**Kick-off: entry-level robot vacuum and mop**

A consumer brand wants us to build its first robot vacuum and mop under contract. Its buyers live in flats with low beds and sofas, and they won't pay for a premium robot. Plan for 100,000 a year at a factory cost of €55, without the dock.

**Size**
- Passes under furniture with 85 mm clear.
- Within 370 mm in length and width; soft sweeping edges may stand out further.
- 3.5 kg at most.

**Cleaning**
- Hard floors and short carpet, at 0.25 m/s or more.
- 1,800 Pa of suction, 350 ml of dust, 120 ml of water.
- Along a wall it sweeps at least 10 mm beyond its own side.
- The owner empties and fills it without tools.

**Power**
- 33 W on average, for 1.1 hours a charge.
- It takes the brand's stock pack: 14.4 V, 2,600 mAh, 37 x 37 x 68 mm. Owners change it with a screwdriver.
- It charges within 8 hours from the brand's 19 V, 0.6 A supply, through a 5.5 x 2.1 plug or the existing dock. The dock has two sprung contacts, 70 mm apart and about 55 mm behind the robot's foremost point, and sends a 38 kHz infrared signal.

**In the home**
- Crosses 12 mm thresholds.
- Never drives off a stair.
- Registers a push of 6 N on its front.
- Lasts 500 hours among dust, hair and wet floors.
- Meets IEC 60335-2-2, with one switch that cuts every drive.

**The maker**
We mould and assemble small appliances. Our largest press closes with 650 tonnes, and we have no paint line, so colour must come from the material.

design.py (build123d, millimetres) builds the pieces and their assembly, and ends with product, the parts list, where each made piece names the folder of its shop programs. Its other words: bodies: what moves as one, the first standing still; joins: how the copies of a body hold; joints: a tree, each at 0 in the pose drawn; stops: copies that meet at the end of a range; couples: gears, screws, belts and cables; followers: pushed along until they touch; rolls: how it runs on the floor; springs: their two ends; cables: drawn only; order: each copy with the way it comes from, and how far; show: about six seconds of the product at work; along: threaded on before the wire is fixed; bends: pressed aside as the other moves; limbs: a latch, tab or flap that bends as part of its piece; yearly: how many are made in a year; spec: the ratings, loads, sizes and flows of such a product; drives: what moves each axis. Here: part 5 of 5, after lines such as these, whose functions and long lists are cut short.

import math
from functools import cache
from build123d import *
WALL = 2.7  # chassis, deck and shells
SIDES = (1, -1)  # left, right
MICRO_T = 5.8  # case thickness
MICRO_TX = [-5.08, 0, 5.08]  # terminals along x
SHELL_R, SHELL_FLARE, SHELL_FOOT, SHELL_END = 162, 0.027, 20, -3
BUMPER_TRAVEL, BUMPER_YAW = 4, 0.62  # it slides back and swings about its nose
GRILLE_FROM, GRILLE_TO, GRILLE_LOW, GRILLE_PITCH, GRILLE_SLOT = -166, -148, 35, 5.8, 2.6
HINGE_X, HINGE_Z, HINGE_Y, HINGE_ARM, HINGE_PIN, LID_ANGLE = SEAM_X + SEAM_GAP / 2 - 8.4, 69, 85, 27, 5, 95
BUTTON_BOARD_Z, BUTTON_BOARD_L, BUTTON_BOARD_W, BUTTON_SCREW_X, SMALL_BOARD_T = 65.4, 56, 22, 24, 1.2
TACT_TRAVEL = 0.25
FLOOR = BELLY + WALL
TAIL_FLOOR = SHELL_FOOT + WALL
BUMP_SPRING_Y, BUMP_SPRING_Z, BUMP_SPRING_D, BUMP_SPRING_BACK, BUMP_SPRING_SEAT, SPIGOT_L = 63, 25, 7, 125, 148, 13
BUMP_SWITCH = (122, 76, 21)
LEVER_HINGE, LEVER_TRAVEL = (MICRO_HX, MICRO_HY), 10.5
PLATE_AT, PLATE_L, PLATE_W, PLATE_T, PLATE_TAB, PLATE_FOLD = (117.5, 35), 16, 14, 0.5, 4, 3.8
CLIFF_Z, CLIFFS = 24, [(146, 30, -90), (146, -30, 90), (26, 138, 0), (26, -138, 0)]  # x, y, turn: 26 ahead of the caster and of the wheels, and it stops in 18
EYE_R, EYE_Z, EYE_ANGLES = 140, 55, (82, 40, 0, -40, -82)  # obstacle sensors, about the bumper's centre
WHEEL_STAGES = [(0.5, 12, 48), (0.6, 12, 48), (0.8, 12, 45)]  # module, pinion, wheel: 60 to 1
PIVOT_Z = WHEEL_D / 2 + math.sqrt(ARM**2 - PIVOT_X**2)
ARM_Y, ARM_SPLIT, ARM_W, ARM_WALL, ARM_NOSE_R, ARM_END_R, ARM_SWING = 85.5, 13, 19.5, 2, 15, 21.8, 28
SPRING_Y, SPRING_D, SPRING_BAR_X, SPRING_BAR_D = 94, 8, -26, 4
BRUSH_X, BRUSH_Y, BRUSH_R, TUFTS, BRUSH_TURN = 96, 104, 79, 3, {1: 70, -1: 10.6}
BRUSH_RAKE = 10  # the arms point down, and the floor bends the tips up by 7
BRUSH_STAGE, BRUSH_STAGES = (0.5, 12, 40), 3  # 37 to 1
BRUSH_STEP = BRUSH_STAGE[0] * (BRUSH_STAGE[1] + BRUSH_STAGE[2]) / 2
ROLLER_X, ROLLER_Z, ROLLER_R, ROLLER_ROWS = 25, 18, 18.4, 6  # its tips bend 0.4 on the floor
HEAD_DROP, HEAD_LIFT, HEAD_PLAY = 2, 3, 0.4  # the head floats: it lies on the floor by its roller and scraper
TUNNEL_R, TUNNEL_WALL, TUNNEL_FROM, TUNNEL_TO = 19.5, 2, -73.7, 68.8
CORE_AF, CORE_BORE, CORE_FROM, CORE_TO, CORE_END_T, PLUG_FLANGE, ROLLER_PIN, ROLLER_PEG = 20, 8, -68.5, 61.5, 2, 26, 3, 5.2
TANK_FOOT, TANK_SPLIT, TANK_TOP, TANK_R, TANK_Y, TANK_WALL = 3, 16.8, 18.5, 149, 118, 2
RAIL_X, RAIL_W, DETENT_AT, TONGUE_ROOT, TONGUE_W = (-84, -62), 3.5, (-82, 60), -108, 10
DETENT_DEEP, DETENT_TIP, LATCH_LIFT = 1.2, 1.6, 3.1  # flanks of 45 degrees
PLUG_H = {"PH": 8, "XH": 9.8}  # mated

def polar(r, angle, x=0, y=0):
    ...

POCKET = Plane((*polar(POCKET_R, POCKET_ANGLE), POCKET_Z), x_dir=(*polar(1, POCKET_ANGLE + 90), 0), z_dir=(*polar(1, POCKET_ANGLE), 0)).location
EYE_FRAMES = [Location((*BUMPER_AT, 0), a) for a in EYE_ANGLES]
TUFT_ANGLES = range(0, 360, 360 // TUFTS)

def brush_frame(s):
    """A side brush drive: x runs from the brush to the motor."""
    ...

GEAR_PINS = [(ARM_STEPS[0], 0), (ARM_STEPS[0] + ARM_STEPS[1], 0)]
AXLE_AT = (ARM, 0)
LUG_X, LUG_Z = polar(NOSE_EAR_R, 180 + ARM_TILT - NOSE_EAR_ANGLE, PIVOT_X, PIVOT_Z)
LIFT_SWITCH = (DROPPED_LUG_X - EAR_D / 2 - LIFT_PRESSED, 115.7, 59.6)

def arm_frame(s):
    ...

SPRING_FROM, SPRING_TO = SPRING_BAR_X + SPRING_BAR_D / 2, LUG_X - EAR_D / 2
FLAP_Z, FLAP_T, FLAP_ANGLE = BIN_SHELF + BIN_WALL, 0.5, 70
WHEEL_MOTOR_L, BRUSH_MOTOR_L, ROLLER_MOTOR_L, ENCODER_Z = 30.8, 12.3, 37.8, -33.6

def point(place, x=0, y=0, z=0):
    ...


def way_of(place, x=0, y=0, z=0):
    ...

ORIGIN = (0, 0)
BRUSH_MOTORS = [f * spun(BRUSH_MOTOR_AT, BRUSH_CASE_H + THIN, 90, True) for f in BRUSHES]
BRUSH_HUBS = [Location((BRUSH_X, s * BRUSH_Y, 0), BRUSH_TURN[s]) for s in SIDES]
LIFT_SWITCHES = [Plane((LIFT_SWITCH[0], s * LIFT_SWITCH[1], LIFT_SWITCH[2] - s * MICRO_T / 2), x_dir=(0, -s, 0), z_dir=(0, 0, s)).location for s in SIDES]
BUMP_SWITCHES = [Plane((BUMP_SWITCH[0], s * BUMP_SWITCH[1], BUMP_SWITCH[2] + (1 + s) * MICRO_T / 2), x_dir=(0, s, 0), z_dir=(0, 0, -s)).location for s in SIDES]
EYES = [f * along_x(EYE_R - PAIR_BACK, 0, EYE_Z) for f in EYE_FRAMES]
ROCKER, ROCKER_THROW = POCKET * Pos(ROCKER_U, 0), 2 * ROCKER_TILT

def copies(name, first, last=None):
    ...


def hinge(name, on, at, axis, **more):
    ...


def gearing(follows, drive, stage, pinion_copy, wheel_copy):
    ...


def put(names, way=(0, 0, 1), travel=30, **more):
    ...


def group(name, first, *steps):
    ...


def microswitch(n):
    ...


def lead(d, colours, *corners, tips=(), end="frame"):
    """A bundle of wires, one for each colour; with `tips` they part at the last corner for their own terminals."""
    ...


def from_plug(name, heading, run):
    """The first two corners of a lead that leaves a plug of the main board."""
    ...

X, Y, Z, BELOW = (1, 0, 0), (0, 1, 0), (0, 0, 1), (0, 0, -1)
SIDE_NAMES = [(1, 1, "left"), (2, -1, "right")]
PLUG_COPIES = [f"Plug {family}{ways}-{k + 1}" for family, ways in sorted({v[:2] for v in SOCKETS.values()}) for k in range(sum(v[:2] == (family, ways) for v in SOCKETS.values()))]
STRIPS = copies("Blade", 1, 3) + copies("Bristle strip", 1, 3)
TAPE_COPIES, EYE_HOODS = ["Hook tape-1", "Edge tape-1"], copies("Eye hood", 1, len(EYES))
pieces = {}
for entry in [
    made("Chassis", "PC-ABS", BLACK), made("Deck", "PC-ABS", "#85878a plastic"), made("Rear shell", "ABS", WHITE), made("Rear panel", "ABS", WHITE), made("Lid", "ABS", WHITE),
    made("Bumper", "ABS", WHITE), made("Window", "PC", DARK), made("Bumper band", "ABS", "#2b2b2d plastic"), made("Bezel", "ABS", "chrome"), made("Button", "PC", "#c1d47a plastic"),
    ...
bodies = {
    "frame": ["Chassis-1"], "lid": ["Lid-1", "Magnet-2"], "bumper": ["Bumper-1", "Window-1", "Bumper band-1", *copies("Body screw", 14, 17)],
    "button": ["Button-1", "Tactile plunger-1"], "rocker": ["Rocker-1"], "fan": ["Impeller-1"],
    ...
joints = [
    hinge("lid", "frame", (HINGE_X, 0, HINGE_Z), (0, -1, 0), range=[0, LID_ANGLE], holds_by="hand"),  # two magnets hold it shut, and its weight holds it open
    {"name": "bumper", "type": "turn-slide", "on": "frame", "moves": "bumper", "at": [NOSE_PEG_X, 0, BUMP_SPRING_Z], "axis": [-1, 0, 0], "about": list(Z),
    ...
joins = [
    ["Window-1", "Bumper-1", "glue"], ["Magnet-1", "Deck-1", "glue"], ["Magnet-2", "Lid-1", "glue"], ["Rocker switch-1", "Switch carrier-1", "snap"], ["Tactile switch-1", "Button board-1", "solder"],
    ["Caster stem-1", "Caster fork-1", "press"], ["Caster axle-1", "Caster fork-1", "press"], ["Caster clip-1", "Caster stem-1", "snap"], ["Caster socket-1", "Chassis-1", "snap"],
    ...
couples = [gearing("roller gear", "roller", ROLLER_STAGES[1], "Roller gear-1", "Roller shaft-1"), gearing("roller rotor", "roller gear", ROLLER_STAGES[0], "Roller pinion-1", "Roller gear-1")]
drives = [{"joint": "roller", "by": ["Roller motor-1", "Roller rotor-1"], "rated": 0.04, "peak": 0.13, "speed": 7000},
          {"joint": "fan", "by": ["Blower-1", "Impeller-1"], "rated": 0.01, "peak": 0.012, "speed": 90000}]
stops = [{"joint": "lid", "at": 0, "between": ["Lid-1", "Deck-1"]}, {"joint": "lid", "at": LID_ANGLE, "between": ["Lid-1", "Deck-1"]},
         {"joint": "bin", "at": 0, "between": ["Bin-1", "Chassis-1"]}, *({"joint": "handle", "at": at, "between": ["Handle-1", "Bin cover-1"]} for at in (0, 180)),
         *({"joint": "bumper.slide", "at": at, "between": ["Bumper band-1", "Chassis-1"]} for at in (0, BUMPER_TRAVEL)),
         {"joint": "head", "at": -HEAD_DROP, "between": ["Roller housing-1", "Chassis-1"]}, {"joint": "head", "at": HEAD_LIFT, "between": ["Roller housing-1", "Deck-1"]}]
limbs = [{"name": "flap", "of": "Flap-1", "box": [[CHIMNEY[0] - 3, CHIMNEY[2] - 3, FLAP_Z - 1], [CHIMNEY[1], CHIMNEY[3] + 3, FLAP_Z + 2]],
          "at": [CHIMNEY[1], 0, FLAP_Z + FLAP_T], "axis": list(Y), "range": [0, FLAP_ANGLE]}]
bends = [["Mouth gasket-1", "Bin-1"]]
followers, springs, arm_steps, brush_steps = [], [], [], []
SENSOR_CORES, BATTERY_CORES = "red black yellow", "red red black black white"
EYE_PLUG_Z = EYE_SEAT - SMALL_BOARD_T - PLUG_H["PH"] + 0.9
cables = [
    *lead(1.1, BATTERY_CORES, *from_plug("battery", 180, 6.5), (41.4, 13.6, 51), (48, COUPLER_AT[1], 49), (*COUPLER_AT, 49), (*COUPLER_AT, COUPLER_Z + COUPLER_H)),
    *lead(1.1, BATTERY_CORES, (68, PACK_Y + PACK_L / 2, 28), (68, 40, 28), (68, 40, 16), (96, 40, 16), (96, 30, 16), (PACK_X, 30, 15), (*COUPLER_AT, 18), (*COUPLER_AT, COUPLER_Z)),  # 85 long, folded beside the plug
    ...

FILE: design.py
for n, s, side in SIDE_NAMES:
    arm, out, inward, brush, pair, four = arm_frame(s), (0, s, 0), (0, -s, 0), brush_frame(s), (2 * n - 1, 2 * n), (4 * n - 3, 4 * n)
    hood, three = f"{side.title()} hood-1", (3 * n - 2, 3 * n)
    bodies |= {
        f"{side} suspension": [f"{name}-{n}" for name in ("Arm case", "Arm cover", "Wheel motor", "Encoder", "First pin", "Second pin")] + copies("Arm screw", *four) + copies("Motor screw", *pair) + copies("Axle bush", *pair),
        f"{side} wheel": [f"{name}-{n}" for name in ("Axle", "Axle gear", "Wheel", "Tyre")], f"{side} second gear": [f"Second gear-{n}"], f"{side} first gear": [f"First gear-{n}"],
        f"{side} wheel rotor": [f"{name}-{n}" for name in ("Wheel rotor", "Pinion", "Encoder magnet")],
        f"{side} brush": [f"{name}-{n}" for name in ("Brush shaft", "Brush hub", "Brush screw")] + copies("Tuft", *three),
        f"{side} brush gear 1": [f"Brush gear-{pair[0]}"], f"{side} brush gear 2": [f"Brush gear-{pair[1]}"], f"{side} brush rotor": [f"Brush rotor-{n}", f"Pinion-{n + 2}"],
        f"{side} bump lever": [f"Switch lever-{n}"], f"{side} lift lever": [f"Switch lever-{n + 2}"],
    }
    joints += [
        hinge(f"{side} suspension", "frame", point(arm, z=ARM_W), (0, -1, 0), range=[0, ARM_SWING], lifted=True),
        *(hinge(f"{side} {name}", f"{side} suspension", point(arm, *at, ARM_SPLIT), Y) for name, at in (("wheel", AXLE_AT), ("second gear", GEAR_PINS[1]), ("first gear", GEAR_PINS[0]), ("wheel rotor", ORIGIN))),
        *(hinge(f"{side} {name}", "frame", point(brush, k * BRUSH_STEP), (0, 0, -s)) for k, name in enumerate(("brush", "brush gear 1", "brush gear 2", "brush rotor"))),
        hinge(f"{side} bump lever", "frame", point(BUMP_SWITCHES[n - 1], *LEVER_HINGE, MICRO_T / 2), (0, 0, s), range=[0, LEVER_TRAVEL]),
        hinge(f"{side} lift lever", "frame", point(LIFT_SWITCHES[n - 1], *LEVER_HINGE, MICRO_T / 2), (0, 0, -s), range=[0, LEVER_TRAVEL]),
    ]
    joins += [
        [f"Axle bush-{pair[0]}", f"Arm case-{n}", "press"], [f"Axle bush-{pair[1]}", f"Arm cover-{n}", "press"],
        *([f"{name}-{n}", f"Wheel rotor-{n}", "press"] for name in ("Pinion", "Encoder magnet")), [f"Encoder-{n}", f"Wheel motor-{n}", "solder"],
        *([f"{name}-{n}", f"Axle-{n}", "press"] for name in ("Axle gear", "Wheel")), [f"Tyre-{n}", f"Wheel-{n}", "overmould"],
        [f"Shaft bush-{n}", f"Brush case-{n}", "press"], [f"Pinion-{n + 2}", f"Brush rotor-{n}", "press"], [f"Dust washer-{n}", f"Brush case-{n}", "glue"],
        *([f"Brush hub-{n}", c, "overmould"] for c in copies("Tuft", *three)),
        [f"Charging plate-{n}", "Chassis-1", "stake"], [f"Handle pin-{n}", "Bin cover-1", "press"], [f"Wick-{n}", "Tank-1", "press"],
    ]
    couples += [
        gearing(f"{side} second gear", f"{side} wheel", WHEEL_STAGES[2], f"Second gear-{n}", f"Axle gear-{n}"),
        gearing(f"{side} first gear", f"{side} second gear", WHEEL_STAGES[1], f"First gear-{n}", f"Second gear-{n}"),
        gearing(f"{side} wheel rotor", f"{side} first gear", WHEEL_STAGES[0], f"Pinion-{n}", f"First gear-{n}"),
        gearing(f"{side} brush gear 1", f"{side} brush", BRUSH_STAGE, f"Brush gear-{pair[0]}", f"Brush shaft-{n}"),
        gearing(f"{side} brush gear 2", f"{side} brush gear 1", BRUSH_STAGE, f"Brush gear-{pair[1]}", f"Brush gear-{pair[0]}"),
        gearing(f"{side} brush rotor", f"{side} brush gear 2", BRUSH_STAGE, f"Pinion-{n + 2}", f"Brush gear-{pair[1]}"),
    ]
    drives += [{"joint": f"{side} wheel", "by": [f"Wheel motor-{n}", f"Wheel rotor-{n}"], "rated": 0.12, "peak": 0.35, "speed": 530},
               {"joint": f"{side} brush", "by": [f"Brush motor-{n}", f"Brush rotor-{n}"], "rated": 0.025, "peak": 0.1, "speed": 850}]
    stops += [{"joint": f"{side} suspension", "at": 0, "between": [f"Arm case-{n}", hood]}, {"joint": f"{side} suspension", "at": ARM_SWING, "between": [f"Arm case-{n}", "Chassis-1"]}]
    followers += [{"joint": f"{side} bump lever", "between": [f"Switch lever-{n}", "Bumper-1"], "toward": -1}, {"joint": f"{side} lift lever", "between": [f"Switch lever-{n + 2}", f"Arm cover-{n}"], "toward": -1}]
    springs += [{"copy": f"Wheel spring-{n}", "from": ["frame", [SPRING_FROM, s * SPRING_Y, LUG_Z]], "to": [f"{side} suspension", [SPRING_TO, s * SPRING_Y, LUG_Z]]},
                {"copy": f"Bumper spring-{n}", "from": ["frame", [BUMP_SPRING_BACK, s * BUMP_SPRING_Y, BUMP_SPRING_Z]], "to": ["bumper", [BUMP_SPRING_SEAT, s * BUMP_SPRING_Y, BUMP_SPRING_Z]]}]
    y = s * DETENT_AT[1]
    limbs += [{"name": f"{side} tank latch", "of": "Chassis-1", "box": [[TONGUE_ROOT + 0.5, y - TONGUE_W / 2 - 0.7, TANK_SPLIT], [DETENT_AT[0] + 4.9, y + TONGUE_W / 2 + 0.7, TAIL_FLOOR + 1]],
               "at": [TONGUE_ROOT, y, SHELL_FOOT + WALL / 2], "axis": [0, -1, 0], "range": [0, LATCH_LIFT]}]
    mirrored = lambda *corners: [(x, s * y, z) for x, y, z in corners]
    cables += [
        *lead(0.9, "red black orange brown yellow green", *from_plug(f"{side} wheel", 180, 17), *mirrored((53.5, 49.6, 66.5), (53.5, 49.6, PIVOT_Z + 11.4)), end=f"{side} suspension"),
        *lead(0.9, "green black", *from_plug(f"{side} lift switch", 90 * s, 6), *mirrored((79, 106, 66), (56, 119, 66.5), (44, 119, 65.5), (39, 123.4, 65.2), (25, 123.4, 64.5), (24, 118.3, LIFT_SWITCH[2])),
              tips=[point(LIFT_SWITCHES[n - 1], x, -4.6, MICRO_T / 2) for x in MICRO_TX[:2]]),
        # Red leaves pin 1 of both plugs and goes to opposite tabs of the two brush motors, so the brushes turn against each other and sweep inward
        *lead(1, "black red" if s > 0 else "red black", *from_plug(f"{side} brush", 90 * s, 8), *mirrored((BRUSH_X - 3, 86, 50), (BRUSH_X, 78, 50)),
              tips=[point(BRUSH_MOTORS[n - 1], u * 8.05, 0, -BRUSH_MOTOR_L - 2) for u in SIDES]),
        *lead(0.9, SENSOR_CORES, *from_plug(f"{side} side cliff", 90 * s, 8), *mirrored((77, 111, 58), (57, 118, 56), (52, 131, 54.5), (50, 136, 42), (46, 139.5, 31.8), (CLIFFS[2][0] + 3.7, CLIFFS[2][1] + 0.5, 31.8))),
        *lead(0.9, SENSOR_CORES, *from_plug(f"{side} side eye", 26 * s, 7), *mirrored((103, 80, 66), (77, 111, 62), (61, 120, 61), (57, 133, 52), (44, 139.5, EYE_PLUG_Z),
                                                                                         point(EYE_FRAMES[0], EYE_R, -3.7, EYE_PLUG_Z))),
        *lead(0.9, SENSOR_CORES, *from_plug(f"{side} corner eye", 26 * s, 9), *mirrored((122, 64, 46), *(point(EYE_FRAMES[1], EYE_R, u, EYE_PLUG_Z) for u in (-16, -3.7)))),
        *lead(0.9, "green black", *from_plug(f"{side} bump switch", 26 * s, 12), *mirrored((126, 60, 50), (114, 66, 38), (112, BUMP_SWITCH[1] - 2.5, 25)),
              tips=[point(BUMP_SWITCHES[n - 1], x, -4.6, MICRO_T / 2) for x in MICRO_TX[:2]]),
        *lead(0.9, SENSOR_CORES, *from_plug(f"{side} front cliff", 26 * s, 8), *mirrored((134, 34, 60), (*CLIFFS[0][:2], 45), (*CLIFFS[0][:2], CLIFF_Z + SMALL_BOARD_T + PLUG_H["PH"]))),
        *lead(1.1, "red" if s > 0 else "black", *((x, y + s, z) for x, y, z in from_plug("plates", 0, 7)), (130, 9 * s - 2, 55),
              *mirrored((128, 22, 42), (128, 33, 34), *((PLATE_AT[0] + PLATE_L / 2 - 2, PLATE_AT[1], z) for z in (24, FLOOR + PLATE_T)))),
    ]
    arm_steps += [
        group(f"{side} motor", [f"Wheel motor-{n}", f"Wheel rotor-{n}"], put(f"Encoder-{n}", inward, 12), put(f"Encoder magnet-{n}", inward, 12)),
        group(f"{side} axle", f"Axle-{n}", put(f"Axle gear-{n}", inward)),
        group(f"{side} cover", f"Arm cover-{n}", put(f"Axle bush-{pair[1]}", inward, 12)),
        group(f"{side} tyred wheel", f"Wheel-{n}", {"put": [f"Tyre-{n}"], "in_place": "poured"}),  # the tyre is injected round the wheel
        group(f"{side} arm", f"Arm case-{n}", put([f"First pin-{n}", f"Second pin-{n}", f"Axle bush-{pair[0]}"], out), put(f"@{side} motor", inward), put(copies("Motor screw", *pair), out), put(f"Pinion-{n}", out),
              put(f"First gear-{n}", out), put(f"Second gear-{n}", out), put(f"@{side} axle", out), put(f"@{side} cover", out), put(copies("Arm screw", *four), out), put(f"@{side} tyred wheel", out)),
        put(f"@{side} arm", Z, 80),
        group(f"{side} hood", hood, put(microswitch(n + 2), BELOW), put(f"Switch screw-{n + 2}", BELOW)), put(f"@{side} hood", Z, 40), put(copies("Hood screw", *three), Z, 40), put(f"Wheel spring-{n}"),
    ]
    brush_steps += [
        group(f"{side} brush cover", f"Brush cover-{n}", put([f"Brush motor-{n}", f"Brush rotor-{n}"]), put(copies("Motor screw", pair[0] + 4, pair[1] + 4), BELOW), put(f"Pinion-{n + 2}", BELOW)),
        group(f"{side} brush drive", f"Brush case-{n}", put(copies("Gear pin", *pair) + [f"Shaft bush-{n}"]), put(f"Dust washer-{n}", BELOW), put(f"Brush shaft-{n}"), put(f"Brush gear-{pair[0]}"), put(f"Brush gear-{pair[1]}"),
              put(f"@{side} brush cover")),
        put(f"@{side} brush drive", Z, 60), put(copies("Brush case screw", *three), Z, 40),
    ]


def sensor_steps(first, last, way):
    """The cliff sensors go in from above; the eyes get their hoods, and go under the deck with their plugs downward."""
    hood = lambda k: [put(EYE_HOODS[k - first], way_of(EYES[k - first], z=1), 10)] if way == BELOW else []
    groups = [group(f"sensor {k}", f"Sensor board-{k}", put(f"Infrared pair-{k}", [-v for v in way], 10), put(f"Sensor plug-{k}", way, 10), *hood(k)) for k in range(first, last + 1)]
    return [*groups, *(put(f"@sensor {k}", way, 50) for k in range(first, last + 1)), put(copies("Sensor screw", first, last), way, 50)]


POCKET_OUT, POCKET_IN = way_of(POCKET, z=1), way_of(POCKET, z=-1)
order = [
    {"put": ["Chassis-1"]}, put(copies("Charging plate", 1, 2), BELOW), put("Battery connector-1"),
    group("caster", "Caster fork-1", put("Caster stem-1", BELOW, 40), put("Caster roller-1", BELOW), put("Caster axle-1", Y), put("Caster socket-1"), put("Caster clip-1", (-1, 0, 0), 8)),
    put("@caster", BELOW, 45),
    put(copies("Cliff lens", 1, 4)), *sensor_steps(1, 4, Z), *(put(microswitch(n)) for n in (1, 2)), put(copies("Switch screw", 1, 2)),
    group("switches", "Switch carrier-1", put(["Rocker switch-1", "Rocker-1"], POCKET_OUT), put("Jack-1", POCKET_OUT), put("Jack nut-1", POCKET_IN, 15)), put("@switches"),
    group("roller motor", ["Roller motor-1", "Roller rotor-1"], put("Roller pinion-1", Y, 12)),
    group("roller drive", "Roller case-1", put(["Gear pin-5", "Shaft bush-3"], Y), put("@roller motor", (0, -1, 0)), put(copies("Roller motor screw", 1, 2), Y), put("Roller shaft-1", Y), put("Roller gear-1", Y),
          put("Roller cover-1", Y), put(copies("Roller case screw", 1, 3), Y)),
    group("head", "Roller housing-1", put("Mouth gasket-1"), put("@roller drive", Y, 60), put(copies("Head screw", 1, 2), BELOW)), put("@head", Z, 70),
    *brush_steps, *arm_steps, put("Nose weight-1", Z, 40), put(copies("Weight screw", 1, 2), Z, 40),
    group("blower", ["Blower-1", "Impeller-1"], put(copies("Grommet", 1, 3)), put("Fan gasket-1")), put("@blower", Z, 50), put(copies("Blower washer", 1, 3)), put(copies("Blower screw", 1, 3)),
    put("Exhaust duct-1", Z, 60), group("inlet", "Inlet duct-1", put("Outlet gasket-1", X, 10)), put("@inlet"), put(copies("Duct screw", 1, 4)),
    group("main board", "Main board-1", put(PLUG_COPIES, Z, 12), put(copies("Dock receiver", 1, 2), BELOW, 12)), put("@main board"), put(copies("Board screw", 1, 6)),
    group("bin cover", "Bin cover-1", put("Cover gasket-1", BELOW), put("Handle-1"), put("Handle pin-1", Y, 12), put("Handle pin-2", (0, -1, 0), 12)),
    group("bin", "Bin-1", put("Flap-1"), put("Filter foam-1", Z, 60), put("Filter-1", Z, 60), put("@bin cover")),
    group("lid", "Lid-1", put("Magnet-2", BELOW, 10)), group("button board", "Button board-1", put(["Tactile switch-1", "Tactile plunger-1"], Z, 10)),
    group("top", "Deck-1", put("Magnet-1"), put("Bezel-1", BELOW), put("Button-1", BELOW), put("@button board", BELOW), put(copies("Button screw", 1, 2), BELOW), *sensor_steps(5, 9, BELOW),
          put("@bin", Z, 70),
          put("@lid", Z, 35), put("Rear panel-1"), put(copies("Panel screw", 1, 3), BELOW)),
    put("@top", Z, 70), put(copies("Body screw", 1, 8), BELOW, 50), put("Rear shell-1", Z, 70), put(copies("Body screw", 9, 13), BELOW, 50),
    put(copies("Bumper spring", 1, 2), X, 30), group("bumper", "Bumper-1", put("Window-1", X, 170)), put("@bumper", X, 170), put("Bumper band-1", BELOW, 50), put(copies("Body screw", 14, 17), BELOW, 50),
    put("Battery-1", BELOW, 55), group("door", "Battery door-1", put("Battery pad-1")), put("@door", BELOW), put(copies("Door screw", 1, 2), BELOW),
    group("roller", "Roller core-1", put(STRIPS, Y, 140), put("Drive plug-1", Y), put("Idle plug-1", (0, -1, 0)), put("Roller pin-1", (0, -1, 0)), put("End cap-1", (0, -1, 0))),
    {"put": ["@roller"], "path": [[0, -ROLLER_PEG - 0.2, 0], [0, 0, -50]]}, group("guard", "Guard-1", put("Scraper-1", BELOW)), put("@guard", BELOW),
    *(step for n, s, side in SIDE_NAMES for step in (  # the tufts lie in the mould when the hub is injected
        group(f"{side} brush", f"Brush hub-{n}", *(put(f"Tuft-{3 * n - 2 + k}", way_of(BRUSH_HUBS[n - 1] * Rot(0, 0, a) * Rot(0, BRUSH_RAKE, 0), 1), 15) for k, a in enumerate(TUFT_ANGLES))), put(f"@{side} brush", BELOW), put(f"Brush screw-{n}", BELOW))),
    group("tank", "Tank-1", put(copies("Wick", 1, 2)), put("Tank lid-1"), put("Tank plug-1"), put(TAPE_COPIES, BELOW), put("Cloth-1", BELOW)), put("@tank", (-1, 0, 0), 110),
]

product = {
    "name": "Robot vacuum and mop", "yearly": 100000, "pieces": pieces, "bodies": bodies, "joins": joins, "joints": joints, "stops": stops, "couples": couples, "drives": drives,
    "followers": followers, "springs": springs, "limbs": limbs, "bends": bends, "cables": cables, "order": order,
    "rolls": {"along": list(X), "wheels": [["left wheel", "Tyre-1"], ["right wheel", "Tyre-2"], ["caster roller", "Caster roller-1"]]},
    "show": [
        {"move": {"rocker": ROCKER_THROW}, "seconds": 0.2}, {"move": {"button": TACT_TRAVEL}, "seconds": 0.2}, {"move": {"button": 0}, "light": True, "seconds": 0.2},
        {"move": {"roll": 450, "left brush": 1440, "right brush": 1440, "roller": 3600, "fan": 7200, "flap": FLAP_ANGLE}, "seconds": 2.4, "steady": True},
        {"move": {"bumper.slide": BUMPER_TRAVEL, "head": HEAD_LIFT}, "seconds": 0.2},
        {"move": {"bumper.slide": 0, "head": 0, "roll": 330, "left brush": 1800, "right brush": 1800, "roller": 4680, "fan": 9360, "caster": 180}, "seconds": 0.9},
        {"move": {"flap": 0, "lid": LID_ANGLE}, "seconds": 0.9}, {"move": {"handle": 90}, "seconds": 0.4}, {"move": {"bin": 70}, "seconds": 0.8},
    ],
    "spec": {"size": [337, 332, 77], "grams": 2900, "volts": 14.4, "watts": 33, "run_hours": 1.1,
             "flows": [{"of": "air", "in": [ROLLER_X - 14, -14, TUNNEL_R + 16], "out": [*polar(SHELL_R - 6, (GRILLE_FROM + GRILLE_TO) / 2), GRILLE_LOW + 2 * GRILLE_PITCH], "open": {"flap": FLAP_ANGLE}}]},
}
